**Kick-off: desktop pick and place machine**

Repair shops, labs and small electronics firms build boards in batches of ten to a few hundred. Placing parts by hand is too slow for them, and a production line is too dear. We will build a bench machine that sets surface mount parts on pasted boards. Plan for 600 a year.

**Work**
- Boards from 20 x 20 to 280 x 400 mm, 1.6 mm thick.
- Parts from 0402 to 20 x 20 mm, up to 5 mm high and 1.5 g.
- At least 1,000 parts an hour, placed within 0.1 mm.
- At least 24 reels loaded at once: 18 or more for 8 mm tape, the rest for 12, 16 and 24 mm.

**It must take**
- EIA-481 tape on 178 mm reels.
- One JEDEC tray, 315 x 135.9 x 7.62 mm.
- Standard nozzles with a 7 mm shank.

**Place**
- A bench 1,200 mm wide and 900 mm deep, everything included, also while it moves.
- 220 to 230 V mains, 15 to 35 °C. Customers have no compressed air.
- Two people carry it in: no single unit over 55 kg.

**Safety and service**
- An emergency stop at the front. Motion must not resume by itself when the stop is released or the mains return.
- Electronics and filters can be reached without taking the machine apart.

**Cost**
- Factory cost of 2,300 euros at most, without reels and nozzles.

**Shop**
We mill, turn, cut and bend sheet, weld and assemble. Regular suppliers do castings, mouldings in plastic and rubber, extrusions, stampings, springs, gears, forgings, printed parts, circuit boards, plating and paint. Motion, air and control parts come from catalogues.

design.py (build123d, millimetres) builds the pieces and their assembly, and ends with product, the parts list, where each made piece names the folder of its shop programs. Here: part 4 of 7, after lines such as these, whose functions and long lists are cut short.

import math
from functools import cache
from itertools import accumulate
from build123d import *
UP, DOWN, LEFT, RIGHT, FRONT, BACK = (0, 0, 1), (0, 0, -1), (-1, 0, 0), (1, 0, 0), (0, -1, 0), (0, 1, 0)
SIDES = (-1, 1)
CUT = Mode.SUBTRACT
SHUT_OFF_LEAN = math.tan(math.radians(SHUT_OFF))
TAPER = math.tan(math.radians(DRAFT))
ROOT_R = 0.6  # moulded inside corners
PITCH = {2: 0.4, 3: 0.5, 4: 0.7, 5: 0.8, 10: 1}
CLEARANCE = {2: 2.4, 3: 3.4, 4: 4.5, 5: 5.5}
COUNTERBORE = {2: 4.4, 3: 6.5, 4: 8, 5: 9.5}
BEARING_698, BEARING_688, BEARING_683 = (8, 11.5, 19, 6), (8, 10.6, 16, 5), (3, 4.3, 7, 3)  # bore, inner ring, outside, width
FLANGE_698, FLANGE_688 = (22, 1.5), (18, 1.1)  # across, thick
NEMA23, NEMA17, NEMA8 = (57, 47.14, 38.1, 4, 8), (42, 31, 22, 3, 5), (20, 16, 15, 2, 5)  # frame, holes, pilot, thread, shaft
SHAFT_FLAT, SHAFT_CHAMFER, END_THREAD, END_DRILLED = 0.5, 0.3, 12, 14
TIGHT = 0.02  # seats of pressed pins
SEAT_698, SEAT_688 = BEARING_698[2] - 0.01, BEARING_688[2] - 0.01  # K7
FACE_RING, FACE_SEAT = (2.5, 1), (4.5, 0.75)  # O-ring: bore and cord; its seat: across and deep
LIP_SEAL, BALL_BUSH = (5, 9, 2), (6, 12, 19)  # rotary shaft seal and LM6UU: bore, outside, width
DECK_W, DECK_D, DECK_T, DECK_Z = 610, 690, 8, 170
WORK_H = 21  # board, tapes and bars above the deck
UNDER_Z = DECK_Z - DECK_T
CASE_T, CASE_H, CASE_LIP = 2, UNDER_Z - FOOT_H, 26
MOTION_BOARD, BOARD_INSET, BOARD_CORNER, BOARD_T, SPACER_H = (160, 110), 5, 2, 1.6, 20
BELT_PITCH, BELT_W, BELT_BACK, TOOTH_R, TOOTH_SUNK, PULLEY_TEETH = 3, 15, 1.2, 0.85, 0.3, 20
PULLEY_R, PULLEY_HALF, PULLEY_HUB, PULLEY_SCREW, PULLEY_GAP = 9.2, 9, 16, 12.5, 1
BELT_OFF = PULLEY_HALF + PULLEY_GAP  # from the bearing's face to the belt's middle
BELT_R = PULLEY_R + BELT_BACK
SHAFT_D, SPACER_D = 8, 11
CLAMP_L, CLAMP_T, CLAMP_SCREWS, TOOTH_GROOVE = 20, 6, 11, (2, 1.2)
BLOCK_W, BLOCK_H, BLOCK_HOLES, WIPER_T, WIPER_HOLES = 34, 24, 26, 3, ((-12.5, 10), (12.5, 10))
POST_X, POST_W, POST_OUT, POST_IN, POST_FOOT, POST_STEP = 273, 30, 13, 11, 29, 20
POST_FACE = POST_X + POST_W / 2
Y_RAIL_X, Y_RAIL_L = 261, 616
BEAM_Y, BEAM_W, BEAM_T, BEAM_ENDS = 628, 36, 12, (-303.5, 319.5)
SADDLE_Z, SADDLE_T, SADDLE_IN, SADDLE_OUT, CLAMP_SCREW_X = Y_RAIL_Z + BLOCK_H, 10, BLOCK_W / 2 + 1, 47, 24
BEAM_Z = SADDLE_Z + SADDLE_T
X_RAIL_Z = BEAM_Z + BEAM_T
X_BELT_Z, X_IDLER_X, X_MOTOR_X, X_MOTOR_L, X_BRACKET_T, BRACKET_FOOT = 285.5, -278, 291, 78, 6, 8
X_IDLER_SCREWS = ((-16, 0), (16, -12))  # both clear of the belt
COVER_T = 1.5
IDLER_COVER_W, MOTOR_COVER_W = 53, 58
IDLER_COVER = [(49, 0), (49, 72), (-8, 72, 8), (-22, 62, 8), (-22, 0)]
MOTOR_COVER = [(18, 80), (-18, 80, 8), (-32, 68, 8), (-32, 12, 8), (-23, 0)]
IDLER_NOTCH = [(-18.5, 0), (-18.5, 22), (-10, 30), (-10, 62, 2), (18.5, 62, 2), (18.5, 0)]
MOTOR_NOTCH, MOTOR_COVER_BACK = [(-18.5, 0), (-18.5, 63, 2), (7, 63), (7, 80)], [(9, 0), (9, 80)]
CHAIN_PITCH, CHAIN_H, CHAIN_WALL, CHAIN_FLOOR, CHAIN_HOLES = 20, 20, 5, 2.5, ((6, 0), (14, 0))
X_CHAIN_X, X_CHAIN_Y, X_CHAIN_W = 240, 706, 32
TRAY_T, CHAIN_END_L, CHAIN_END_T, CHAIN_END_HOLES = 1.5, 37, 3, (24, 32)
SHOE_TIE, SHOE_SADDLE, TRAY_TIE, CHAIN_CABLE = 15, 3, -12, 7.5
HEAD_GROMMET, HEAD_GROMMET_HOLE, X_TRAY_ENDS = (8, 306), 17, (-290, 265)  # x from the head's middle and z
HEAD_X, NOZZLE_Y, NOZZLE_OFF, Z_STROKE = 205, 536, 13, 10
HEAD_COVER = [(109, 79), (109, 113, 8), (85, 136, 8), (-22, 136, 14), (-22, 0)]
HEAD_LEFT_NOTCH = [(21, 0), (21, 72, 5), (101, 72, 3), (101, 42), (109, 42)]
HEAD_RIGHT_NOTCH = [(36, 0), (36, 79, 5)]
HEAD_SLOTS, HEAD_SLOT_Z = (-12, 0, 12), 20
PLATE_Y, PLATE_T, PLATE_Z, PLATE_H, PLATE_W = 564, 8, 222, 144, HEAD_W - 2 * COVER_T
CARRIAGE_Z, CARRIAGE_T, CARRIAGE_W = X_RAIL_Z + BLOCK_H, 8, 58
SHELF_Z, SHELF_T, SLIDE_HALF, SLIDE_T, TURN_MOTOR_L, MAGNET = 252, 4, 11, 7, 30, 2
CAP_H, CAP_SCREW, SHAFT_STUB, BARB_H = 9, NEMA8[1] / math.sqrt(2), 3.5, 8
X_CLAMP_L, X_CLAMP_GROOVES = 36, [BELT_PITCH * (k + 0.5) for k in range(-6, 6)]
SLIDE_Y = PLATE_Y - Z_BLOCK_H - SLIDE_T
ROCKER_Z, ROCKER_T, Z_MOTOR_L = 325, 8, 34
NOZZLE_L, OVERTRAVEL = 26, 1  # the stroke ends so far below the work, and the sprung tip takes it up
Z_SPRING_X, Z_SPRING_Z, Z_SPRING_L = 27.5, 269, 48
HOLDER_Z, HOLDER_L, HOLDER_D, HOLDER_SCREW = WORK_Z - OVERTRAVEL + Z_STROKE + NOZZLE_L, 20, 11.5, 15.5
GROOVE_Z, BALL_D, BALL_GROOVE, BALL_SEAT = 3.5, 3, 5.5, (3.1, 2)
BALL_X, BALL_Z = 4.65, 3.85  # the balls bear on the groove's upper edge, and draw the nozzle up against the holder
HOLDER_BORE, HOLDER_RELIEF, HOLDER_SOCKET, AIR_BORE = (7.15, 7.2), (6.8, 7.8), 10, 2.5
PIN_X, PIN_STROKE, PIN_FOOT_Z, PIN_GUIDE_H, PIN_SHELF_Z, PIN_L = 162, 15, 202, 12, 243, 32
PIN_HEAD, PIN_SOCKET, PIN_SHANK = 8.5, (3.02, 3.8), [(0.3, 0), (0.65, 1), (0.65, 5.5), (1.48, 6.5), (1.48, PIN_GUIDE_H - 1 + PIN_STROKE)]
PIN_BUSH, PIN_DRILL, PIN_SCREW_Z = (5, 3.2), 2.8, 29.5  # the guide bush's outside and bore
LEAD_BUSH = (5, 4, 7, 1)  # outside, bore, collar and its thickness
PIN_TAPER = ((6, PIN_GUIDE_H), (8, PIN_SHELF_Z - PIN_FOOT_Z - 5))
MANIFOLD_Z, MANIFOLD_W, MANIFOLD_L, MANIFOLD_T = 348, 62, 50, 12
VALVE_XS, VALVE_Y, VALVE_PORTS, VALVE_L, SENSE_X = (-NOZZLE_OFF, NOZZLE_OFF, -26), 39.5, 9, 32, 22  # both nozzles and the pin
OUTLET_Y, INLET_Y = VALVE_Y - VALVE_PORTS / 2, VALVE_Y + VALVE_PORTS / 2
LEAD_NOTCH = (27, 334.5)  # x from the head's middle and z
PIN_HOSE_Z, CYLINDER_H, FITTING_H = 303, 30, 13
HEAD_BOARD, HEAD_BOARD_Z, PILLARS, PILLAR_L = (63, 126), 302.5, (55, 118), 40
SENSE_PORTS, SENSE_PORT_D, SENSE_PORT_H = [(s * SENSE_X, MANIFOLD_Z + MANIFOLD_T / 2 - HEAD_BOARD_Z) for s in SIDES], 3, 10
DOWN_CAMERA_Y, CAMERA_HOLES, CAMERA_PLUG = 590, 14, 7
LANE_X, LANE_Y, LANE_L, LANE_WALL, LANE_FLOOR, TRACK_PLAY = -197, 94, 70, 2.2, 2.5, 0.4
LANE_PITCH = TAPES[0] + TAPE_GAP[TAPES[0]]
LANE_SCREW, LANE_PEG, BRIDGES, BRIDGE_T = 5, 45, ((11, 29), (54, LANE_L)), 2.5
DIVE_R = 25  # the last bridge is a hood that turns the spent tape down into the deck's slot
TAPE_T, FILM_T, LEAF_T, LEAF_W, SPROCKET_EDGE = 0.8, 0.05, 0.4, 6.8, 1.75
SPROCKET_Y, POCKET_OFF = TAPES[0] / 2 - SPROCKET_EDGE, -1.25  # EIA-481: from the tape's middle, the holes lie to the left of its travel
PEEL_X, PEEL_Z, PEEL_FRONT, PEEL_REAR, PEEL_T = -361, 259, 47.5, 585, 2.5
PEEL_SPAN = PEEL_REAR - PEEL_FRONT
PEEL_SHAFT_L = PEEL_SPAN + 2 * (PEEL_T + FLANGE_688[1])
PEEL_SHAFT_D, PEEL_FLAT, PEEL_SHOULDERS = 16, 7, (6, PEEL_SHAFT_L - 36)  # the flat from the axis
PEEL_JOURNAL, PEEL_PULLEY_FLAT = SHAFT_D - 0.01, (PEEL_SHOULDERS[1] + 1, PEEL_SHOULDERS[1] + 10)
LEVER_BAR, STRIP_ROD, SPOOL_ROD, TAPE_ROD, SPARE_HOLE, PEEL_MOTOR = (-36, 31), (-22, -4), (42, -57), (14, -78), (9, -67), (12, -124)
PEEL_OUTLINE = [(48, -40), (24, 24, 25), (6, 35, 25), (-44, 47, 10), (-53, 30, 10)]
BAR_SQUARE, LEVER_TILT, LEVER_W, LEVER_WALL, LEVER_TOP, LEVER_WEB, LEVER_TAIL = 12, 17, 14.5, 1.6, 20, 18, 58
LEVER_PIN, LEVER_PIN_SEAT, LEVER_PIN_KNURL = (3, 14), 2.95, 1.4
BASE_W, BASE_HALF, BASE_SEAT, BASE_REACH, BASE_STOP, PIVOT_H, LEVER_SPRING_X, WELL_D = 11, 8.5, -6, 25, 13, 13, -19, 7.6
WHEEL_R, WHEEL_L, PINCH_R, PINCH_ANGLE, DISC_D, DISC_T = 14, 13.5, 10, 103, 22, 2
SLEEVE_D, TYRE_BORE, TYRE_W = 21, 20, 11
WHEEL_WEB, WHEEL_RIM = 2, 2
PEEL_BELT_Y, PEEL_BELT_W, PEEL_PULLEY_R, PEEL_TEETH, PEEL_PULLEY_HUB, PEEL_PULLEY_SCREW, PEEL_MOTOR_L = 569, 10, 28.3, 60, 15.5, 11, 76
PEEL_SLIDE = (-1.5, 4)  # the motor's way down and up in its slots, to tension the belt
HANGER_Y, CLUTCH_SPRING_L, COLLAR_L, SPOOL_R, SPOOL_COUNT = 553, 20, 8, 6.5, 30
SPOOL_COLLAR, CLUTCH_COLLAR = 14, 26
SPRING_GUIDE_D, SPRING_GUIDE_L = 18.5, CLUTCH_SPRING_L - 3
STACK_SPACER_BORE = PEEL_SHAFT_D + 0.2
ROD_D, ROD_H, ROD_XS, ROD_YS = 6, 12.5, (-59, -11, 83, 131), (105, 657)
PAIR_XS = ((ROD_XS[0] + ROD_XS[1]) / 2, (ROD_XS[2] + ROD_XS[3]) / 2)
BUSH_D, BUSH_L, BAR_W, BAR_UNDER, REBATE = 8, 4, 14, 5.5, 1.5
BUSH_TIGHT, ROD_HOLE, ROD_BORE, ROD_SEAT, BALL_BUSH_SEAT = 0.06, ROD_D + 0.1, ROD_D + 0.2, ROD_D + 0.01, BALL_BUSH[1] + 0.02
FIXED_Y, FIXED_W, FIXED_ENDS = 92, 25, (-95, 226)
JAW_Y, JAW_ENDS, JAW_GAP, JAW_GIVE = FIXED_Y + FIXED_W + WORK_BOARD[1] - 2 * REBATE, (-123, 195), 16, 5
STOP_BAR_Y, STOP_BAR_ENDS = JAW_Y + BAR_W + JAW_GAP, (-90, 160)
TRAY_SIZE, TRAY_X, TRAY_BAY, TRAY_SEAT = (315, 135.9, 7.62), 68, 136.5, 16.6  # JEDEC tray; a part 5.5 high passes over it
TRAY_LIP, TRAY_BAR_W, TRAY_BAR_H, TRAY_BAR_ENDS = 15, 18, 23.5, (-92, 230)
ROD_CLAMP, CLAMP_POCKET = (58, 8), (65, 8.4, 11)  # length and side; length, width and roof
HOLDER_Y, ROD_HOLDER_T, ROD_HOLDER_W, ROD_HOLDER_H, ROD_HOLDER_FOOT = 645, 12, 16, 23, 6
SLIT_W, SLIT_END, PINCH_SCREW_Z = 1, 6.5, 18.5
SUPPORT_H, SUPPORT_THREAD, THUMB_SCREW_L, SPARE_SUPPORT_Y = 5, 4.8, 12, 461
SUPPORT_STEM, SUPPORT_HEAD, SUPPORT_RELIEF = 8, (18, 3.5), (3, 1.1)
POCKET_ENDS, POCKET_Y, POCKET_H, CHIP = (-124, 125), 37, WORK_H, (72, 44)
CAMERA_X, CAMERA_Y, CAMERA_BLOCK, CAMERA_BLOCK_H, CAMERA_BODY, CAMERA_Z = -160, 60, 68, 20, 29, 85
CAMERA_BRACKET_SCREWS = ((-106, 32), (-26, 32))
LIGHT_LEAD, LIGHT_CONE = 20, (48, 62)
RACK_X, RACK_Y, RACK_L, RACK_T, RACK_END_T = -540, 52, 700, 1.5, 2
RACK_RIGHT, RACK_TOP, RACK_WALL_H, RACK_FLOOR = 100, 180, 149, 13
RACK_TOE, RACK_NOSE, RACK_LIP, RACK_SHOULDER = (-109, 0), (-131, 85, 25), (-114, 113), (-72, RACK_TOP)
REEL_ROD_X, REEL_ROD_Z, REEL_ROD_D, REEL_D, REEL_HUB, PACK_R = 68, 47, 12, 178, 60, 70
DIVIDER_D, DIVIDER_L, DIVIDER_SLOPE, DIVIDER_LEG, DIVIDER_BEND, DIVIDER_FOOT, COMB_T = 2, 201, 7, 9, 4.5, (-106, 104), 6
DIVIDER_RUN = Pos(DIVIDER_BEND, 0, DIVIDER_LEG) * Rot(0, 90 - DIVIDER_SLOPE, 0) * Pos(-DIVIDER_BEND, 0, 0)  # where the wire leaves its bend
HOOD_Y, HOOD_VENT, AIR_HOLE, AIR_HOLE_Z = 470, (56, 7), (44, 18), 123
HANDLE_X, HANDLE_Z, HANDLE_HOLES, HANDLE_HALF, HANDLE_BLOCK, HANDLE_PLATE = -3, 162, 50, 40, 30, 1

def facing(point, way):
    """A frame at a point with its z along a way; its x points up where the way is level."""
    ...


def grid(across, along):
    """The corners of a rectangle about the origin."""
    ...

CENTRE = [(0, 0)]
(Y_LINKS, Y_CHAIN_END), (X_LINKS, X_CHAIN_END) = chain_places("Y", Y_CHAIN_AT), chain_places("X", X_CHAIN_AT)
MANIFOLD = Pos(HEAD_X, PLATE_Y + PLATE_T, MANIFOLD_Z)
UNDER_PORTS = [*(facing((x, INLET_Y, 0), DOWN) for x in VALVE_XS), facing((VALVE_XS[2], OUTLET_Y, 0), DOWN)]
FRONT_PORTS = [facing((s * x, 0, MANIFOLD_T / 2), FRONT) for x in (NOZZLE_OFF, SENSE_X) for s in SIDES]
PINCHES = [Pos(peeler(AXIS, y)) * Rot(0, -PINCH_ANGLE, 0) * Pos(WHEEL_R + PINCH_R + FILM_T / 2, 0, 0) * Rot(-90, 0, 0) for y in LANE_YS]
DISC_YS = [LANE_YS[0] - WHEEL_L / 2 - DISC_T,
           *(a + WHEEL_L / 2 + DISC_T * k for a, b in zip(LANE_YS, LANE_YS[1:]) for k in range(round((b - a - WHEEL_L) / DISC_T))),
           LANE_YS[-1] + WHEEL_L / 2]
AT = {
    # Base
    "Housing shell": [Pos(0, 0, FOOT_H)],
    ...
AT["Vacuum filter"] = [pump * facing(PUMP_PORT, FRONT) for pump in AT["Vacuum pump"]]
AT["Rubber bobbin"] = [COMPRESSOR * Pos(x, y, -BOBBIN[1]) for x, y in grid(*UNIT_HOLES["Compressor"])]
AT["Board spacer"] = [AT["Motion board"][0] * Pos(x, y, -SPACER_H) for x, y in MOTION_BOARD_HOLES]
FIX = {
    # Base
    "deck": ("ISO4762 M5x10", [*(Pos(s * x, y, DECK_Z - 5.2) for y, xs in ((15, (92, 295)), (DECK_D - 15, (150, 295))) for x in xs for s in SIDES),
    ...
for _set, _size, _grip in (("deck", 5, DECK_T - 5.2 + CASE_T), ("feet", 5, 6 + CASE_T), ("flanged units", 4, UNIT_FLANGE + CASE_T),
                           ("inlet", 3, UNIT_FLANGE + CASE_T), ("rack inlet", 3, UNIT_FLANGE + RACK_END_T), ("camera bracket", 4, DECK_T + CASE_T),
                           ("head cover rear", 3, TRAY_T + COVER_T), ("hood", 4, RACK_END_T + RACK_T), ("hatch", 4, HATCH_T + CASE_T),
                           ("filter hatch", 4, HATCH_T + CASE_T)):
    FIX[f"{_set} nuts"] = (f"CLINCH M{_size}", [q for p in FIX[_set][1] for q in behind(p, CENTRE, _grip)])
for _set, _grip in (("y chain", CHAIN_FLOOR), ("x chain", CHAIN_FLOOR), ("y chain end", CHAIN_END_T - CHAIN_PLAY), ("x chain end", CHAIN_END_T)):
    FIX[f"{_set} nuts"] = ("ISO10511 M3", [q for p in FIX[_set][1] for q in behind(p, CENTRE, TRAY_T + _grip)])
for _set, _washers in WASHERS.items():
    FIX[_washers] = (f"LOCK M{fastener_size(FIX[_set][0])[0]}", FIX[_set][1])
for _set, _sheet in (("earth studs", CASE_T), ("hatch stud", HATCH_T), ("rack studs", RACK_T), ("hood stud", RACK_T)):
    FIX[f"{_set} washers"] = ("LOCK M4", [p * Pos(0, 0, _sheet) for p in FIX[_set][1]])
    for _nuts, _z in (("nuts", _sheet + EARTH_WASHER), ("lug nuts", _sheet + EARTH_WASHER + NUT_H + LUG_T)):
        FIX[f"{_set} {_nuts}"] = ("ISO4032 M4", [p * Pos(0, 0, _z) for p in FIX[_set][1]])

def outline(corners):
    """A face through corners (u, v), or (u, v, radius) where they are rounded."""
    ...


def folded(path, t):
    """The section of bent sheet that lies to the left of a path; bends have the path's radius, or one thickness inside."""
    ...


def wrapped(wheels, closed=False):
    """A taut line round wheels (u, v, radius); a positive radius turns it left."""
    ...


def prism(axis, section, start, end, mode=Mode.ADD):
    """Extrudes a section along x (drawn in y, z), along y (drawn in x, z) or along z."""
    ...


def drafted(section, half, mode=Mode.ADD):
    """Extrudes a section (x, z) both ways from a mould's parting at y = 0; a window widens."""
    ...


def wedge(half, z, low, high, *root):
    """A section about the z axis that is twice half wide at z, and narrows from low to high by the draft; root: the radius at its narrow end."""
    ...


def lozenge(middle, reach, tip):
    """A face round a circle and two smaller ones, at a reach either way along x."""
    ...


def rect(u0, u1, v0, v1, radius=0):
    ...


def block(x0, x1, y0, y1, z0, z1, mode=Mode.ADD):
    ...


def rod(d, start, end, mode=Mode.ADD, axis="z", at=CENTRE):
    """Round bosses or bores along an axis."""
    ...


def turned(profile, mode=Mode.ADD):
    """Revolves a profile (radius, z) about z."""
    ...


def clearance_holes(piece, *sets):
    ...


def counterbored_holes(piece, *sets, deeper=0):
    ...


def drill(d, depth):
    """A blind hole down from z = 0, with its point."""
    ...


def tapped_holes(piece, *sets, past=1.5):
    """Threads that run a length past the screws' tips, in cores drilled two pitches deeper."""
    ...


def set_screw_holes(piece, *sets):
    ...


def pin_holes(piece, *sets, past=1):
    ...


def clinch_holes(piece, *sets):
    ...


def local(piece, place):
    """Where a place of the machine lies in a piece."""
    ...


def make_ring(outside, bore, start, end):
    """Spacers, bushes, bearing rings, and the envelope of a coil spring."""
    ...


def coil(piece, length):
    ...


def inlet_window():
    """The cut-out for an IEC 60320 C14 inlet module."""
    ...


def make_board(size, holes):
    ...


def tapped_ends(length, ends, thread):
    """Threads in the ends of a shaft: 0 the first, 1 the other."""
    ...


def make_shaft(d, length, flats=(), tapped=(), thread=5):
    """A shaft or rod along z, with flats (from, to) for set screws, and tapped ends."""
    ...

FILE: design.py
def make_x_idler_bracket():
    height, face, tower = X_BELT_Z - X_RAIL_Z, BELT_OFF + FLANGE_698[1], 14
    half = [(23, -BEAM_W / 2, 2), (23, BEAM_W / 2), (tower, BEAM_W / 2, 8.5), (tower, face + POST_W)]
    with BuildPart() as part:
        prism("z", outline(half + [(-x, *rest) for x, *rest in half[::-1]]), 0, BRACKET_FOOT)
        block(-tower, tower, face, face + POST_W, 0, height + tower)
        rod(SEAT_698, face, face + POST_W, CUT, "y", [(0, height)])
        with BuildSketch():  # slots to tension the belt
            with Locations(*X_IDLER_SCREWS):
                SlotCenterToCenter(4, CLEARANCE[4])
        extrude(amount=BRACKET_FOOT, mode=CUT)
    return part.part


def make_x_motor_bracket():
    half, height = NEMA23[0] / 2, X_BELT_Z - X_RAIL_Z
    with BuildPart() as part:
        block(-half, half, -X_BRACKET_T, 0, 0, height + half)
        block(-15, half - 1, 2 - BEAM_W, 0, 0, BRACKET_FOOT)
        rod(NEMA23[2] + 0.1, -X_BRACKET_T, 0, CUT, "y", [(0, height)])
        clearance_holes("X motor bracket", "x motor", "x motor bracket")
        tapped_holes("X motor bracket", "y chain bracket", past=1.5)
    return part.part


def make_cover_wrap(profile, width):
    with BuildPart() as part:
        prism("x", folded(profile, COVER_T), 0, width - 2 * COVER_T)
    return part.part


def make_cover_cheek(piece, corners, *screws):
    with BuildPart() as part:
        prism("x", outline(corners), 0, COVER_T)
        clearance_holes(piece, *screws)
    return part.part


def make_idler_cover_wrap():
    return make_cover_wrap(IDLER_COVER, IDLER_COVER_W)


def make_idler_cover_outer_cheek():
    return make_cover_cheek("Idler cover outer cheek", IDLER_COVER, "idler cover")


def make_idler_cover_inner_cheek():
    return make_cover_cheek("Idler cover inner cheek", IDLER_COVER + IDLER_NOTCH)


def make_drive_cover_wrap():
    return make_cover_wrap(MOTOR_COVER, MOTOR_COVER_W)


def make_drive_cover_outer_cheek():
    return make_cover_cheek("Drive cover outer cheek", MOTOR_COVER[1:] + MOTOR_COVER_BACK, "drive cover")


def make_drive_cover_inner_cheek():
    return make_cover_cheek("Drive cover inner cheek", MOTOR_COVER[1:] + MOTOR_NOTCH)


def make_y_chain_bracket():
    end = local("Y chain bracket", Y_CHAIN_END)
    low, top = BEAM_Z + MOTOR_COVER[0][1] + 1 - X_BELT_Z, end.Z + CHAIN_H / 2 + CHAIN_END_T
    with BuildPart() as part:
        prism("x", outline([(-8, -22, 2), (6, -22, 2), (6, top, 6), (end.Y, top, 2), (end.Y, low, 2), (-8, low, 1)]), 0, TRAY_T)
        clearance_holes("Y chain bracket", "y chain bracket", "y chain end")
    return part.part


def make_x_chain_tray():
    rear, beam, reach = X_CHAIN_W / 2 + 4, BEAM_Y + 3 - X_CHAIN_Y, Y_RAIL_X - SADDLE_IN - 1
    with BuildPart() as part:
        prism("x", folded([(-rear, -TRAY_T), (rear, -TRAY_T), (rear, 10)], TRAY_T), *X_TRAY_ENDS)
        block(-reach, reach, beam, 0, -TRAY_T, 0)
        clearance_holes("X chain tray", "x tray", "x chain")
    return part.part


# ======================================================================== head
def make_head_carriage():
    with BuildPart() as part:
        block(-CARRIAGE_W / 2, CARRIAGE_W / 2, PLATE_Y + PLATE_T - BEAM_Y, BLOCK_W / 2, 0, CARRIAGE_T)
        block(-CARRIAGE_W, CARRIAGE_W, -BELT_W / 2 - 0.5, BELT_W / 2 + 0.5, X_BELT_Z - BELT_R - CARRIAGE_Z, CARRIAGE_T, CUT)
        with Locations((0, DOWN_CAMERA_Y + CAMERA_PLUG - BEAM_Y)):  # passes the camera's plug
            add(make_pane(14, 7, CARRIAGE_T, 2.2), mode=CUT)
        clearance_holes("Head carriage", "carriage", "down camera")
        tapped_holes("Head carriage", "x belt clamp", "head plate")
        tapped_holes("Head carriage", "x chain bracket", past=1)
    return part.part


def make_x_belt_clamp():  # its grooves take the teeth of both ends of the belt
    seat, (width, depth) = CARRIAGE_Z + CARRIAGE_T - X_BELT_Z + PULLEY_R, TOOTH_GROOVE
    side = [(X_CLAMP_L / 2, BELT_W / 2), (7, BELT_W / 2, 2.2), (7, 16.5), (-7, 16.5), (-7, BELT_W / 2, 2.2), (-X_CLAMP_L / 2, BELT_W / 2)]
    with BuildPart() as part:
        block(-X_CLAMP_L / 2, X_CLAMP_L / 2, -BELT_W / 2, BELT_W / 2, 0, seat)
        prism("z", outline(side + [(-x, -y, *radius) for x, y, *radius in side]), seat, seat + 3)
        with Locations(*[(x, 0) for x in X_CLAMP_GROOVES]):
            Box(width, BELT_W, 2 * depth, mode=CUT)
        clearance_holes("X belt clamp", "x belt clamp")
    return part.part


def make_x_chain_bracket():
    end = local("X chain bracket", X_CHAIN_END)
    top, left, right = end.Z + CHAIN_H / 2 + CHAIN_END_T + TRAY_T, end.X - 2, CARRIAGE_W / 2 - 2
    with BuildPart() as part:
        prism("y", outline([(-right, 0, 2), (right, 0, 2), (right, top - 4), (left - 14, top - 4, 2), (left - 14, top - 24, 3), (-right, 26, 6)]), 0, TRAY_T)
        prism("x", folded([(end.Y + X_CHAIN_W / 2 + CHAIN_END_T, top), (0, top), (0, top - 6)], TRAY_T), left, right)
        rod(HEAD_GROMMET_HOLE, 0, TRAY_T, CUT, "y", [(HEAD_GROMMET[0], HEAD_GROMMET[1] - CARRIAGE_Z)])
        with Locations((end.X + SHOE_TIE + 0.5, end.Y, top - TRAY_T)):  # clears the shoe's cable tie
            add(make_pane(8, 22, TRAY_T, 1), mode=CUT)
        clearance_holes("X chain bracket", "x chain bracket", "x chain end", "head cover rear")
    return part.part


def make_head_plate():
    half = PLATE_W / 2
    with BuildPart() as part:
        prism("y", outline([(-20, 0), (20, 0), (half, 14), (half, PLATE_H), (-half, PLATE_H), (-half, 14)]), 0, PLATE_T)
        rod(NEMA17[2] + 0.1, 0, PLATE_T, CUT, "y", [(0, ROCKER_Z - PLATE_Z)])
        rod(16, 0, PLATE_T, CUT, "y", [(-half, PIN_HOSE_Z - PLATE_Z)])  # passes the pin's hose
        with BuildSketch(Plane.XZ):  # ways for cables and hoses
            with Locations(*[(s * half, LEAD_NOTCH[1] - PLATE_Z) for s in SIDES]):
                SlotCenterToCenter(2 * (half - LEAD_NOTCH[0]), 10)
            with Locations(*[(s * (NOZZLE_OFF + SENSE_X) / 2, MANIFOLD_Z + MANIFOLD_T / 2 - PLATE_Z) for s in SIDES]):
                SlotCenterToCenter(SENSE_X - NOZZLE_OFF, 9)
        extrude(amount=-PLATE_T, mode=CUT)
        rod(3, 0, PLATE_T, CUT, "y", [(x, HEAD_BOARD_Z + z - PLATE_Z) for x, z in grid(*PILLARS)])
        clearance_holes("Head plate", "camera lamp")
        counterbored_holes("Head plate", "head plate", "z motor", "manifold")
        tapped_holes("Head plate", "z rails", past=PLATE_T)
        tapped_holes("Head plate", "pin bracket", "head cover side", past=1.5)
        pin_holes("Head plate", "upper z stops", "lower z stops", "spring anchors")
    return part.part


def make_nozzle_slide():
    back, top = SLIDE_Y - NOZZLE_Y, ROCKER_Z - BEARING_683[2] / 2 - SHELF_Z
    with BuildPart() as part:
        prism("x", outline([(-SLIDE_HALF, -SHELF_T), (back + SLIDE_T, -SHELF_T), (back + SLIDE_T, top), (back, top), (back, 0), (-SLIDE_HALF, 0)]), -SLIDE_HALF, SLIDE_HALF)
        block(-SLIDE_HALF, SLIDE_HALF, back, back + 3.5, 18, 42, CUT)  # room for the screw heads behind the motor
        rod(NEMA8[2] + 0.1, -SHELF_T, 0, CUT)
        rod(MAGNET + 0.05, -SLIDE_HALF, MAGNET - SLIDE_HALF, CUT, "y", [(0, -SHELF_T / 2)])
        with Locations(*[facing((s * SLIDE_HALF, back + SLIDE_T / 2, Z_SPRING_Z - 1.5 - SHELF_Z), (s, 0, 0)) for s in SIDES]):  # the spring's pin, either hand
            rod(3 - TIGHT, -6, 0, CUT)
            drill(2.8, 7)
        clearance_holes("Nozzle slide", "slide 1", "nozzle motor 1")
    return part.part


def make_z_spring():
    return coil("Z spring", Z_SPRING_L)


def make_vacuum_cap():  # leads the vacuum into the turning shaft
    with BuildPart() as part:
        prism("z", lozenge(6, CAP_SCREW, 2.5), 0, CAP_H)
        rod(5, 0, CAP_H, CUT)
        rod(NEMA8[4] + 0.2, 0, SHAFT_STUB + 0.5, CUT)
        rod(LIP_SEAL[1], 0, LIP_SEAL[2], CUT)
        clearance_holes("Vacuum cap", "vacuum cap 1")
    return part.part


def make_rocker():
    with BuildPart() as part:
        prism("z", Rot(0, 0, 90) * lozenge(7, NOZZLE_OFF, 4), 0, ROCKER_T)
        rod(BEARING_683[1], ROCKER_T, ROCKER_T + 2, at=[(0, s * NOZZLE_OFF) for s in SIDES])
        rod(NEMA17[4] + 0.01, 0, ROCKER_T, CUT)
        tapped_holes("Rocker", "rollers", past=ROCKER_T)
        set_screw_holes("Rocker", "rocker")
    return part.part


def make_nozzle_holder():
    """Nozzle holder 7: a bore of 7.15, with two balls under a rubber band; their seats are drilled short, and keep them out of the empty bore."""
    with BuildPart() as part:
        rod(HOLDER_D, 0, HOLDER_L)
        for d, depth in (HOLDER_BORE, HOLDER_RELIEF, (AIR_BORE, HOLDER_L)):
            rod(d, 0, depth, CUT)
        chamfer(part.edges().group_by(Axis.Z)[0], SHAFT_CHAMFER)
        for d, depth in ((NEMA8[4], HOLDER_SOCKET), (FACE_SEAT[0], HOLDER_SOCKET + FACE_SEAT[1])):
            rod(d, HOLDER_L - depth, HOLDER_L, CUT)
        with Locations(*[facing((s * HOLDER_D / 2, 0, BALL_Z), (s, 0, 0)) for s in SIDES]):
            drill(*BALL_SEAT)
        set_screw_holes("Nozzle holder", "nozzle holder 1")
    return part.part


def make_pin_bracket():
    back, edge, shelf = PLATE_Y - NOZZLE_Y, HEAD_X - PLATE_W / 2 - PIN_X, PIN_SHELF_Z - PIN_FOOT_Z
    (foot, _), (wide, under), top, corner = *PIN_TAPER, 68, 2.2
    with BuildPart() as part:
        prism("x", outline([(-foot, 0), (back + PLATE_T, 0), (back + PLATE_T, top), (back, top), (back, shelf, corner), (-9, shelf), (-9, under), (back, under, corner),
                            (back, 6, corner), (foot, 6, corner), (foot, PIN_GUIDE_H), (-foot, PIN_GUIDE_H)]), -wide, edge)
        prism("y", outline([(foot, 0), *PIN_TAPER, (wide, shelf + 3), (edge, shelf + 3), (edge, top), (-wide, top), *((-x, z) for x, z in PIN_TAPER[::-1]), (-foot, 0)]),
              -10, back + PLATE_T, Mode.INTERSECT)
        rod(10, under, shelf, CUT)
        rod(PIN_BUSH[0], 0, PIN_GUIDE_H, CUT)
        rod(LEAD_BUSH[0], back, back + PLATE_T, CUT, "y", [(0, local("Pin bracket", AT["Lead bush"][0]).Z)])  # passes the sensor's lead
        counterbored_holes("Pin bracket", "pin bracket")
        tapped_holes("Pin bracket", "pin sensor")
    return part.part


def bush(outside, bore, length):
    with BuildPart() as part:
        rod(outside + BUSH_TIGHT, 0, length)
        chamfer(part.edges().sort_by(Axis.Z)[-1], SHAFT_CHAMFER)
        rod(bore, 0, length, CUT)
    return part.part


def make_pin_bush():  # takes the tape's pull off the cylinder's rod, with play for the two to be out of line
    return bush(*PIN_BUSH, PIN_GUIDE_H)


def make_drag_pin():
    """Its tip enters the tape's 1.5 sprocket holes; a set screw holds its head on the cylinder's rod."""
    with BuildPart() as part:
        turned([(0, 0), *PIN_SHANK, (PIN_HEAD / 2, PIN_SHANK[-1][1]), (PIN_HEAD / 2, PIN_L), (0, PIN_L)])
        with Locations((0, 0, PIN_L)):
            rod(PIN_SOCKET[0], -PIN_SOCKET[1], 0, CUT)
            drill(PIN_DRILL, PIN_SOCKET[1] + 0.7)
        rod(3, -PIN_HEAD, -0.3, CUT, "y", [(0, PIN_SCREW_Z)])
    return part.part


def make_valve_manifold():  # M5 ports
    with BuildPart() as part:
        block(-MANIFOLD_W / 2, MANIFOLD_W / 2, 0, MANIFOLD_L, 0, MANIFOLD_T)
        for ports, depth in ((UNDER_PORTS, 7), (FRONT_PORTS[:2], OUTLET_Y + 1.5), (FRONT_PORTS[2:], 14)):
            with Locations(*ports):
                rod(5, -5.5, 0, CUT)
                drill(5 - PITCH[5], depth)
        with Locations(*[(x, y, MANIFOLD_T) for x in VALVE_XS for y in (OUTLET_Y, INLET_Y)]):  # up to the valves
            drill(2.2, MANIFOLD_T / 2)
        with Locations(*[MANIFOLD.inverse() * plug for plug in FIX["gallery plugs"][1]]):  # from each nozzle's gallery to its sensor
            rod(3, -5, 0, CUT)
            drill(3 - PITCH[3], MANIFOLD_W / 2 - NOZZLE_OFF)
        tapped_holes("Valve manifold", "manifold", "valves")
    return part.part


def make_head_board():
    with BuildPart() as part:
        add(make_board(HEAD_BOARD, grid(*PILLARS)))
        rod(SENSE_PORT_D, -SENSE_PORT_H, 0, at=SENSE_PORTS)  # the vacuum sensors' hose ports
    return part.part


def make_head_cover_wrap():
    front = HEAD_COVER[-1][0]
    with BuildSketch() as slots:
        with Locations(*[(x, HEAD_SLOT_Z) for x in HEAD_SLOTS]):
            SlotOverall(27, 5, rotation=90)
    with BuildPart() as part:
        prism("x", folded(HEAD_COVER, COVER_T), -PLATE_W / 2, PLATE_W / 2)
        prism("y", slots.sketch, front, front + COVER_T, CUT)
        clinch_holes("Head cover wrap", "head cover rear")
    return part.part


def make_head_cover_left_cheek():
    return make_cover_cheek("Head cover left cheek", HEAD_COVER[1:] + HEAD_LEFT_NOTCH)

def make_head_cover_right_cheek():
    return make_cover_cheek("Head cover right cheek", HEAD_COVER + HEAD_RIGHT_NOTCH, "head cover side")


def make_head_window():
    return make_pane(40, 34, 1.5)


def make_pane(width, length, t, corner=1):
    with BuildPart() as part:
        with BuildSketch():
            RectangleRounded(width, length, corner)
        extrude(amount=t)
    return part.part


# ======================================================================== lanes and peeler
def over_dive(radius):
    """What lies above an arc of the hood."""
    start = BRIDGES[1][0]
    with BuildSketch() as above:
        add(rect(start, 2 * LANE_L, 0, 2 * WORK_H))
        with Locations((start, WORK_H - DIVE_R)):
            Circle(radius, mode=CUT)
    return above.face()


def bridge_cores(tape):
    """The room under each bridge, which the mould forms through the floor."""
    lean = WORK_H * SHUT_OFF_LEAN
    with BuildPart() as cores:
        for start, end in BRIDGES:
            prism("y", outline([(start - lean, 0), (end + lean, 0), (end, WORK_H), (start, WORK_H)]), -tape, tape)
        prism("x", wedge((tape + TRACK_PLAY) / 2, WORK_H, 0, WORK_H), 0, 2 * LANE_L, Mode.INTERSECT)
        prism("y", over_dive(DIVE_R), -tape, tape, CUT)
    return cores.part


def make_tape_lane(tape):
    """Tape track: the leaf spring lifts the tape against two bridges, and the film peels back over the first."""
    track, top = (tape + TRACK_PLAY) / 2, WORK_H + BRIDGE_T
    (entry, peel), (last, _) = BRIDGES
    with BuildPart() as part:
        prism("x", wedge(track + LANE_WALL, WORK_H, 0, top), 0, 2 * LANE_L)
        prism("y", outline([(0, 0), (LANE_L + WORK_H * SHUT_OFF_LEAN, 0), (LANE_L - BRIDGE_T * SHUT_OFF_LEAN, top), (last, top), (last - 2, WORK_H - 3, 1.5), (last - 8, WORK_H - 3, 1.5),
                            (last - 10, WORK_H + 1, 1), (peel + 2, WORK_H + 1, 1.5), (peel, top), (entry, top), (entry - 2, LANE_FLOOR + 1, 1.5), (0, LANE_FLOOR + 1)]),
              -tape, tape, Mode.INTERSECT)
        prism("y", over_dive(DIVE_R + BRIDGE_T), -tape, tape, CUT)
        prism("x", wedge(track, WORK_H, WORK_H, LANE_FLOOR, ROOT_R), 0, last, CUT)
        for start, end in ((0, entry), (peel, last)):
            prism("x", wedge(track, WORK_H, top, WORK_H), start, end, CUT)
        add(bridge_cores(tape), mode=CUT)
        rod(3, -3, 0, at=[(LANE_PEG, 0)])
        rod(CLEARANCE[3], 0, LANE_FLOOR, CUT, at=[(LANE_SCREW, 0)])
    return part.part


def make_tape_leaf_spring():
    """As it sits under a tape; it brakes the tape between two pulls of the pin."""
    crown = WORK_H - LANE_FLOOR - TAPE_T - LEAF_T
    with BuildPart() as part:
        prism("y", folded([(0.5, 0), (10, 0, 2.4), (28, crown, 6), (55, crown, 4), (60, crown - 3)], LEAF_T), -LEAF_W / 2, LEAF_W / 2)
        block(20, LANE_L, SPROCKET_Y - 1, LEAF_W, 0, WORK_H, CUT)  # clears the drag pin
        rod(CLEARANCE[3], 0, LEAF_T, CUT, at=[(LANE_SCREW, 0)])
    return part.part


def make_peeler_front_plate():
    post, low, high = -POST_FACE - PEEL_X, DECK_Z + 4 - PEEL_Z, DECK_Z + 26 - PEEL_Z
    with BuildPart() as part:
        prism("y", outline([*PEEL_OUTLINE, (5, low, 6), (post - 8, low), (post - 8, high), (54, high, 3)]), 0, PEEL_T)
        prism("z", folded([(post, -31), (post, PEEL_T), (post - 10, PEEL_T)], PEEL_T), low, high)
        rod(SEAT_688, 0, PEEL_T, CUT, "y")
        rod(5, 0, PEEL_T, CUT, "y", [SPARE_HOLE])
        clearance_holes("Peeler front plate", "peeler front", "peeler front bars", "peeler front rods")
    return part.part


def make_peeler_rear_plate():
    edge, deck = -DECK_W / 2 - PEEL_X, DECK_Z - PEEL_Z
    left, right, low = PEEL_MOTOR[0] - 30, PEEL_MOTOR[0] + 30, PEEL_MOTOR[1] - 32
    with BuildPart() as part:
        prism("y", outline([*PEEL_OUTLINE, (left, -42, 20), (left, low, 4), (right, low, 4), (right, deck, 6), (edge - 3, deck + 8), (edge + 21, deck + 8),
                            (edge + 21, deck + 26, 3), (edge - 3, deck + 26, 3)]), 0, PEEL_T)
        prism("x", folded([(0, deck + 10), (0, deck), (31, deck)], PEEL_T), edge, edge + 21)
        rod(SEAT_688, 0, PEEL_T, CUT, "y")
        with BuildSketch(Plane.XZ):
            with Locations((PEEL_MOTOR[0], PEEL_MOTOR[1] + sum(PEEL_SLIDE) / 2)):
                for d, spots in ((NEMA23[2] + 0.3, CENTRE), (CLEARANCE[4], grid(NEMA23[1], NEMA23[1]))):
                    with Locations(*spots):
                        SlotCenterToCenter(PEEL_SLIDE[1] - PEEL_SLIDE[0], d, rotation=90)
        extrude(amount=-PEEL_T, mode=CUT)
        rod(5, 0, PEEL_T, CUT, "y", [SPARE_HOLE])
        with Locations(Pos(LEVER_BAR[0], PEEL_T / 2, LEVER_BAR[1]) * Rot(0, LEVER_TILT, 0)):  # holds the lever bar against the springs' torque
            Box(BAR_SQUARE + 0.2, PEEL_T, BAR_SQUARE + 0.2, mode=CUT)
        clearance_holes("Peeler rear plate", "peeler rear", "peeler rear bar", "peeler rear rod")
    return part.part


def make_lever_bar():
    half = BAR_SQUARE / 2
    with BuildPart() as part:
        block(-half, half, 0, PEEL_SPAN + PEEL_T + 2, -half, half)
        tapped_holes("Lever bar", "peeler front bars")
        tapped_holes("Lever bar", "lever bases", past=BAR_SQUARE)
    return part.part


def make_stripper_hanger():  # the rod ends short of the pulley
    eye, half = local("Stripper hanger", AT["Stripper rod"][0]), BAR_SQUARE / 2 + 0.1
    runs, arcs = wrapped([(0, 0, 13), (eye.X, eye.Z, 6)], closed=True)
    with BuildPart() as part:
        prism("y", Face(Wire(runs + arcs)), 0, PEEL_T)
        block(-half, half, 0, PEEL_T, -half, half, CUT)
        clearance_holes("Stripper hanger", "hanger")
    return part.part


def make_stripper_rod():
    return make_shaft(ROD_D, HANGER_Y - PEEL_FRONT, tapped=[0, 1], thread=4)


def make_spool_rod():
    return make_shaft(ROD_D, PEEL_SPAN, tapped=[0, 1], thread=4)


def make_tape_rod():
    return make_shaft(SHAFT_D, PEEL_SPAN, tapped=[0, 1])


def make_peel_shaft():
    """Its thick body bears the nips of all lanes, and a flat along it drives the clutch discs."""
    with BuildPart() as part:
        rod(PEEL_SHAFT_D, *PEEL_SHOULDERS)
        chamfer(part.edges().filter_by(GeomType.CIRCLE), SHAFT_CHAMFER)
        block(PEEL_FLAT, PEEL_SHAFT_D, -PEEL_SHAFT_D, PEEL_SHAFT_D, *PEEL_SHOULDERS, CUT)
        rod(PEEL_JOURNAL, 0, PEEL_SHAFT_L)
        ends = part.edges().sort_by(Axis.Z)
        chamfer([ends[0], ends[-1]], SHAFT_CHAMFER)
        block(SHAFT_D / 2 - SHAFT_FLAT, SHAFT_D, -SHAFT_D, SHAFT_D, *PEEL_PULLEY_FLAT, CUT)
        tapped_ends(PEEL_SHAFT_L, [0, 1], 5)
    return part.part


def make_film_spool():
    length, bore, hub, tread = LANE_PITCH / 2 - 0.02, ROD_D / 2 + 0.1, 4.5, 5
    return wheel([(bore, 0), (bore + length * TAPER, length), (hub, length), (hub + 0.1, tread, ROOT_R), (SPOOL_R - tread * TAPER, tread), (SPOOL_R, 0)])


def collar(piece, outside, bore, screw):
    with BuildPart() as part:
        rod(outside, 0, COLLAR_L)
        chamfer(part.edges().filter_by(GeomType.CIRCLE), SHAFT_CHAMFER)
        rod(bore, 0, COLLAR_L, CUT)
        set_screw_holes(piece, screw)
    return part.part


def make_spool_collar():
    return collar("Spool collar", SPOOL_COLLAR, ROD_D, "spool collars")


def make_clutch_collar():
    """Its sleeve guides the spring, which loads the clutches with 8 N when the sleeve is set 3 short of the first disc."""
    with BuildPart() as part:
        add(collar("Clutch collar", CLUTCH_COLLAR, PEEL_SHAFT_D, "clutch collar"))
        add(make_ring(SPRING_GUIDE_D, PEEL_SHAFT_D, COLLAR_L, COLLAR_L + SPRING_GUIDE_L))
    return part.part


def make_clutch_spring():
    return coil("Clutch spring", CLUTCH_SPRING_L)


def make_stack_spacer():  # leads the clutch spring's load on to the pulley
    return make_ring(DISC_D, STACK_SPACER_BORE, 0, PEEL_BELT_Y - PEEL_PULLEY_HUB - DISC_YS[-1] - DISC_T)


def wheel(half):
    """A moulded wheel, parted at its middle; half: its section above the parting."""
    with BuildPart() as part:
        turned(half + [(r, -z, *root) for r, z, *root in half[-2:0:-1]])
    return part.part


def make_peel_wheel():
    """It turns free on the shaft, between two clutch discs."""
    bore, outside, end = PEEL_SHAFT_D / 2 + 0.1, SLEEVE_D / 2, WHEEL_L / 2
    return wheel([(bore, 0), (bore + end * TAPER, end), (outside - end * TAPER, end), (outside, 0)])


def make_peel_tyre():
    """It grips the film harder than the clutch drives, so that the clutch is what slips."""
    return make_ring(2 * WHEEL_R, TYRE_BORE, -TYRE_W / 2, TYRE_W / 2)


def make_pinch_wheel():
    bore, hub, end, rim = 1.6, 3.5, BASE_W / 2, 5
    return wheel([(bore, 0), (bore + end * TAPER, end), (hub, end), (hub + 0.1, WHEEL_WEB / 2, ROOT_R), (PINCH_R - WHEEL_RIM - 0.1, WHEEL_WEB / 2, ROOT_R),
                  (PINCH_R - WHEEL_RIM, rim), (PINCH_R - rim * TAPER, rim), (PINCH_R, 0)])


def make_clutch_disc():  # keyed on the shaft's flat, it drives the wheel beside it by friction
    with BuildPart() as part:
        with BuildSketch():
            Circle(DISC_D / 2)
            Circle(PEEL_SHAFT_D / 2 + 0.05, mode=CUT)
            add(rect(PEEL_FLAT + 0.05, PEEL_FLAT + 1.5, -4, 4))
        extrude(amount=DISC_T)
    return part.part


def spring_well(top):
    """The blind hole that a lever's spring stands in."""
    with BuildPart() as well:
        with Locations((LEVER_SPRING_X, 0, 0)):
            turned([(0, BASE_SEAT), (WELL_D / 2, BASE_SEAT), (WELL_D / 2 + (top - BASE_SEAT) * TAPER, top), (0, top)])
    return well.part


def make_lever_base():
    """It is threaded onto the square bar; the lever opens until it meets the top of the spring's tower."""
    tower = 2 * LEVER_SPRING_X + BASE_REACH
    with BuildSketch() as side:
        add(outline([(BASE_HALF, -BASE_HALF, 2), (BASE_HALF, BASE_HALF, 2), (4, BASE_HALF, 1), (4, PIVOT_H + 4, 3.5), (-4, PIVOT_H + 4, 3.5), (-4, BASE_HALF, 1),
                     (tower, BASE_HALF, 1), (tower, BASE_STOP), (-BASE_REACH, BASE_STOP), (-BASE_REACH, -BASE_HALF, 3.5)]))
    with BuildSketch() as windows:
        with Locations((0, 0.1)):
            Rectangle(BAR_SQUARE + 0.2, BAR_SQUARE + 0.2)
        add(rect(tower, -BASE_HALF, BASE_SEAT, -BASE_SEAT, 1.5))
    with BuildPart() as part:
        drafted(side.face(), BASE_W / 2)
        for window in windows.faces():
            drafted(window, BASE_W / 2, CUT)
        with Locations(*[(LEVER_SPRING_X, s * BASE_W / 2, BASE_STOP) for s in SIDES]):  # chamfers clear the lever's inside corners
            Box(BASE_REACH, ROOT_R, ROOT_R, rotation=(45, 0, 0), mode=CUT)
        add(spring_well(BASE_STOP), mode=CUT)
        rod(3.2, -BASE_W, BASE_W, CUT, "y", [(0, PIVOT_H)])
        rod(2.4, -BASE_W, BASE_W, CUT, "y", [(0, BASE_HALF + 0.3)])  # cores out the lug
        rod(CLEARANCE[3], -BASE_HALF, 0, CUT)
    return part.part


def make_lever_spring():
    return coil("Lever spring", LEVER_WEB - BASE_SEAT)


def lever_pins():
    """The pivot and the pinch wheel's axle, (x, z)."""
    axle = local("Peel lever", PINCHES[0])
    return [(0, PIVOT_H), (axle.X, axle.Z)]


def lever_side():
    x, z = lever_pins()[1]
    return outline([(-LEVER_TAIL, LEVER_TOP), (-LEVER_TAIL, LEVER_WEB), (-52, LEVER_WEB), (-50, 13, 2), (-6, 8.5, 10), (14, 8.5, 6), (x - 3, z - 6, 3),
                    (x + 7, z - 3, 3), (x + 2, z + 5, 3), (12, LEVER_TOP, 6)])


def lever_section():
    return wedge(LEVER_W / 2, LEVER_TOP, -10, LEVER_TOP, LEVER_WALL)


def make_peel_lever():
    inside = LEVER_W / 2 - LEVER_WALL
    with BuildPart() as part:
        prism("y", lever_side(), -LEVER_W, LEVER_W)
        prism("x", lever_section(), -60, 50, Mode.INTERSECT)
        prism("x", wedge(inside, LEVER_TOP, -10, LEVER_WEB, ROOT_R), -60, 50, CUT)
        prism("x", wedge(inside, LEVER_TOP, -10, LEVER_TOP + 1), 12, 50, CUT)
        with Locations((LEVER_SPRING_X, 0, LEVER_WEB)):  # centres the spring
            turned([(1.4, 0), (1.5, -2), (2.4, -2), (2.5, 0)])
        rod(LEVER_PIN_SEAT, -LEVER_W, LEVER_W, CUT, "y", lever_pins())
    return part.part


def make_lever_pin():  # a knurl on its last end bites the lever's wall
    return make_shaft(*LEVER_PIN)


# ======================================================================== deck fittings
ROD_SPOTS = [(x, ROD_H) for x in ROD_XS]


def bar_face(ends, low, top):
    """A clamp bar from the front, its ends tapered underneath."""
    return outline([(ends[0], top), (ends[0], top - 5), (ends[0] + 36, low), (ends[1] - 36, low), (ends[1], top - 5), (ends[1], top)])


def make_fixed_bar():
    """The board slides along the rebate to the notch at its left end."""
    notch = FIXED_ENDS[0] + 3
    with BuildPart() as part:
        block(*FIXED_ENDS, 0, FIXED_W, 0, WORK_H)
        block(notch, FIXED_ENDS[1], FIXED_W - REBATE, FIXED_W, WORK_H - BOARD_T, WORK_H, CUT)
        prism("z", rect(notch, notch + 5, FIXED_W - REBATE - 2.5, FIXED_W + 3, 2.2), WORK_H - BOARD_T, WORK_H, CUT)
        with Locations(*[facing((x, FIXED_W, ROD_H), BACK) for x in ROD_XS]):
            drill(ROD_HOLE, FIXED_Y + FIXED_W - ROD_YS[0] + 1)
        counterbored_holes("Fixed bar", "fixed bar")
        tapped_holes("Fixed bar", "pocket block")
    return part.part


def make_moving_bar():
    """The sprung jaw; it rolls on ball bushes, so that a board off its middle does not jam it."""
    with BuildPart() as part:
        prism("y", bar_face(JAW_ENDS, BAR_UNDER, WORK_H), 0, BAR_W)
        block(*JAW_ENDS, 0, REBATE, WORK_H - BOARD_T, WORK_H, CUT)
        rod(BALL_BUSH_SEAT, 0, BAR_W, CUT, "y", ROD_SPOTS)
        tapped_holes("Moving bar", "jaw guides", past=1.5)
    return part.part


def rod_bores(width, face=0):
    """The rods' way through a bar, with the bushes' seats in one face."""
    rod(ROD_BORE, 0, width, CUT, "y", ROD_SPOTS)
    rod(BUSH_D, face - BUSH_L, face + BUSH_L, CUT, "y", ROD_SPOTS)


def make_stop_bar():
    with BuildPart() as part:
        block(*STOP_BAR_ENDS, 0, BAR_W, BAR_UNDER, WORK_H)
        rod_bores(BAR_W)
        counterbored_holes("Stop bar", "jaw guides", deeper=2)
        set_screw_holes("Stop bar", "stop bar")
        pin_holes("Stop bar", "jaw stop", past=BAR_W)
    return part.part


def tray_bar(piece, seat, outside):
    """One side of the JEDEC tray bay; seat: from and to of its ledge; outside: the face away from the tray."""
    length, width, roof = CLAMP_POCKET
    with BuildPart() as part:
        block(*TRAY_BAR_ENDS, 0, TRAY_BAR_W, 1, TRAY_BAR_H)
        block(*TRAY_BAR_ENDS, *seat, TRAY_SEAT, TRAY_BAR_H, CUT)
        rod_bores(TRAY_BAR_W, outside)
        with Locations(*[(x, TRAY_BAR_W / 2) for x in PAIR_XS]):  # for the rod clamps
            add(make_pane(length, width, roof, ROD_CLAMP[1] / 2), mode=CUT)
        counterbored_holes(piece, piece.lower())
    return part.part


def make_front_tray_bar():
    return tray_bar("Front tray bar", (TRAY_LIP, TRAY_BAR_W), 0)


def make_rear_tray_bar():
    return tray_bar("Rear tray bar", (0, TRAY_BAR_W - TRAY_LIP), TRAY_BAR_W)


def make_rod_clamp():  # a tray bar's screw draws it up against a pair of rods
    length, side = ROD_CLAMP
    with BuildPart() as part:
        block(-length / 2, length / 2, -side / 2, side / 2, -side, 0)
        rod(4, -side, 0, CUT)
    return part.part


def make_bar_bush():
    return bush(BUSH_D, ROD_HOLE, BUSH_L)


def make_clamp_rod():
    return make_shaft(ROD_D, ROD_YS[1] - ROD_YS[0])


def make_clamp_spring():
    return coil("Clamp spring", JAW_GAP)


def make_rod_holder():
    """A screw across its slit squeezes it onto the rod."""
    with BuildPart() as part:
        block(-18, 18, 0, ROD_HOLDER_T, 0, ROD_HOLDER_FOOT)
        block(-ROD_HOLDER_W / 2, ROD_HOLDER_W / 2, 0, ROD_HOLDER_T, 0, ROD_HOLDER_H)
        rod(ROD_SEAT, 0, ROD_HOLDER_T, CUT, "y", [(0, ROD_H)])
        block(-SLIT_W / 2, SLIT_W / 2, 0, ROD_HOLDER_T, SLIT_END, ROD_HOLDER_H, CUT)
        for d, start in ((3, -ROD_HOLDER_W / 2), (CLEARANCE[3], 0), (COUNTERBORE[3], local("Rod holder", FIX["rods"][1][0]).X)):
            rod(d, start, ROD_HOLDER_W / 2, CUT, "x", [(ROD_HOLDER_T / 2, PINCH_SCREW_Z)])
        clearance_holes("Rod holder", "rod holders")
    return part.part


def make_support_arm():
    with BuildPart() as part:
        with BuildSketch():
            with Locations((43, 0)):
                RectangleRounded(100, 14, 2)
            with Locations((49, 0)):
                SlotOverall(78, CLEARANCE[4], mode=CUT)
            Circle(2, mode=CUT)
        extrude(amount=SUPPORT_H)
    return part.part


def make_support_post():
    """Its head carries the board from below."""
    top = WORK_H - BOARD_T - SUPPORT_H
    with BuildPart() as part:
        rod(SUPPORT_HEAD[0], top - SUPPORT_HEAD[1], top)
        rod(SUPPORT_STEM, 0, top)
        rod(SUPPORT_RELIEF[0], -SUPPORT_RELIEF[1], 0)
        rod(4, -SUPPORT_THREAD, -SUPPORT_RELIEF[1])
        ends = part.edges().sort_by(Axis.Z)
        chamfer([ends[0], ends[-1]], 0.5)
    return part.part


def make_pocket_block():
    depth, left = FIXED_Y - POCKET_Y, POCKET_ENDS[0] + 3
    pockets = [*((left + 22 * k, left + 22 * k + 20, 31, depth - 3, OVERTRAVEL) for k in range(8)),  # ten for loose ICs, one with a ledge for a strip, one for rejects
               *((left + 120 + 28 * k, left + 146 + 28 * k, 3, 29, OVERTRAVEL) for k in range(2)),
               (left, left + 118, 3, 29, OVERTRAVEL), (left, left + 118, 3, 20.5, 3), (CHIP[0] + 11, POCKET_ENDS[1] - 3, 3, depth - 3, 3)]
    with BuildPart() as part:
        block(*POCKET_ENDS, 0, depth, 0, POCKET_H)
        for *corners, deep in pockets:
            prism("z", rect(*corners, 2.2), POCKET_H - deep, POCKET_H, CUT)
        rod(10, POCKET_H - 1, POCKET_H, CUT, at=[CHIP])
        counterbored_holes("Pocket block", "pocket block")
        tapped_holes("Pocket block", "chip cover")
    return part.part


def make_chip_cover():
    runs, arcs = wrapped([(0, 0, 8), (0, local("Chip cover", FIX["chip cover"][1][0]).Y, 4)], closed=True)
    with BuildPart() as part:
        prism("z", Face(Wire(runs + arcs)), 0, 1)
        clearance_holes("Chip cover", "chip cover")
    return part.part


def make_camera_block():
    half, throat, mouth = CAMERA_BLOCK / 2, LIGHT_CONE[0] / 2, LIGHT_CONE[1] / 2
    with BuildPart() as part:
        prism("z", rect(-half, half, -half, half, 1.5), 0, CAMERA_BLOCK_H)
        turned([(0, 0), (25.1, 0), (25.1, 11), (throat, 11), (throat, CAMERA_BLOCK_H - mouth + throat), (mouth, CAMERA_BLOCK_H), (0, CAMERA_BLOCK_H)], CUT)
        counterbored_holes("Camera block", "camera block")
    return part.part


def make_camera_bracket():
    right = CAMERA_BRACKET_SCREWS[1][0] - CAMERA_X + 10
    with BuildPart() as part:
        prism("x", folded([(0, -20), (0, 0), (-19, 0)], CASE_T), -18, right)
        prism("y", outline([(-18, -20), (-18, CAMERA_Z - UNDER_Z - 16, 3), (18, CAMERA_Z - UNDER_Z - 16, 3), (70, -20)]), -CASE_T, 0)
        clinch_holes("Camera bracket", "camera bracket")
        clearance_holes("Camera bracket", "up camera")
    return part.part


# ======================================================================== reel rack
def rack_plate(piece, *screws):
    with BuildPart() as part:
        prism("y", outline([(*RACK_TOE, 2), (-72, 0, 2), (-60, RACK_FLOOR, 2), (48, RACK_FLOOR, 2), (60, 0, 2), (RACK_RIGHT, 0, 2), (RACK_RIGHT, RACK_WALL_H, 3),
                            (66, RACK_TOP, 15), (*RACK_SHOULDER, 15), RACK_NOSE]), 0, RACK_END_T)
        clearance_holes(piece, "handles", *screws)
    return part.part


def make_rack_front_plate():
    return rack_plate("Rack front plate", "reel rods")


def make_rack_rear_plate():
    inlet = local("Rack rear plate", AT["Mains inlet"][1])
    with BuildPart() as part:
        add(rack_plate("Rack rear plate", "hood"))
        prism("y", Pos(inlet.X, inlet.Z) * inlet_window(), 0, RACK_END_T, CUT)
        with BuildSketch(Plane.XZ):  # air for the compressor
            with Locations((HANDLE_X, AIR_HOLE_Z)):
                SlotOverall(*AIR_HOLE)
        extrude(amount=-RACK_END_T, mode=CUT)
        clinch_holes("Rack rear plate", "rack inlet")
    return part.part


def make_reel_rod():
    return make_shaft(REEL_ROD_D, HOOD_Y - RACK_END_T, tapped=[0, 1])


def make_divider():
    """Its leg hooks into the wall's lip, and its far end slips into the comb."""
    with BuildPart() as part:
        with BuildLine():
            leg = Line((0, 0, 0), (0, 0, DIVIDER_LEG))
            bend = TangentArc(leg @ 1, DIVIDER_RUN.position, tangent=UP)
            Line(bend @ 1, (DIVIDER_RUN * Pos(0, 0, DIVIDER_L)).position)
        with BuildSketch():
            Circle(DIVIDER_D / 2)
        sweep()
        chamfer(part.faces().filter_by(GeomType.PLANE).edges(), SHAFT_CHAMFER)
    return part.part
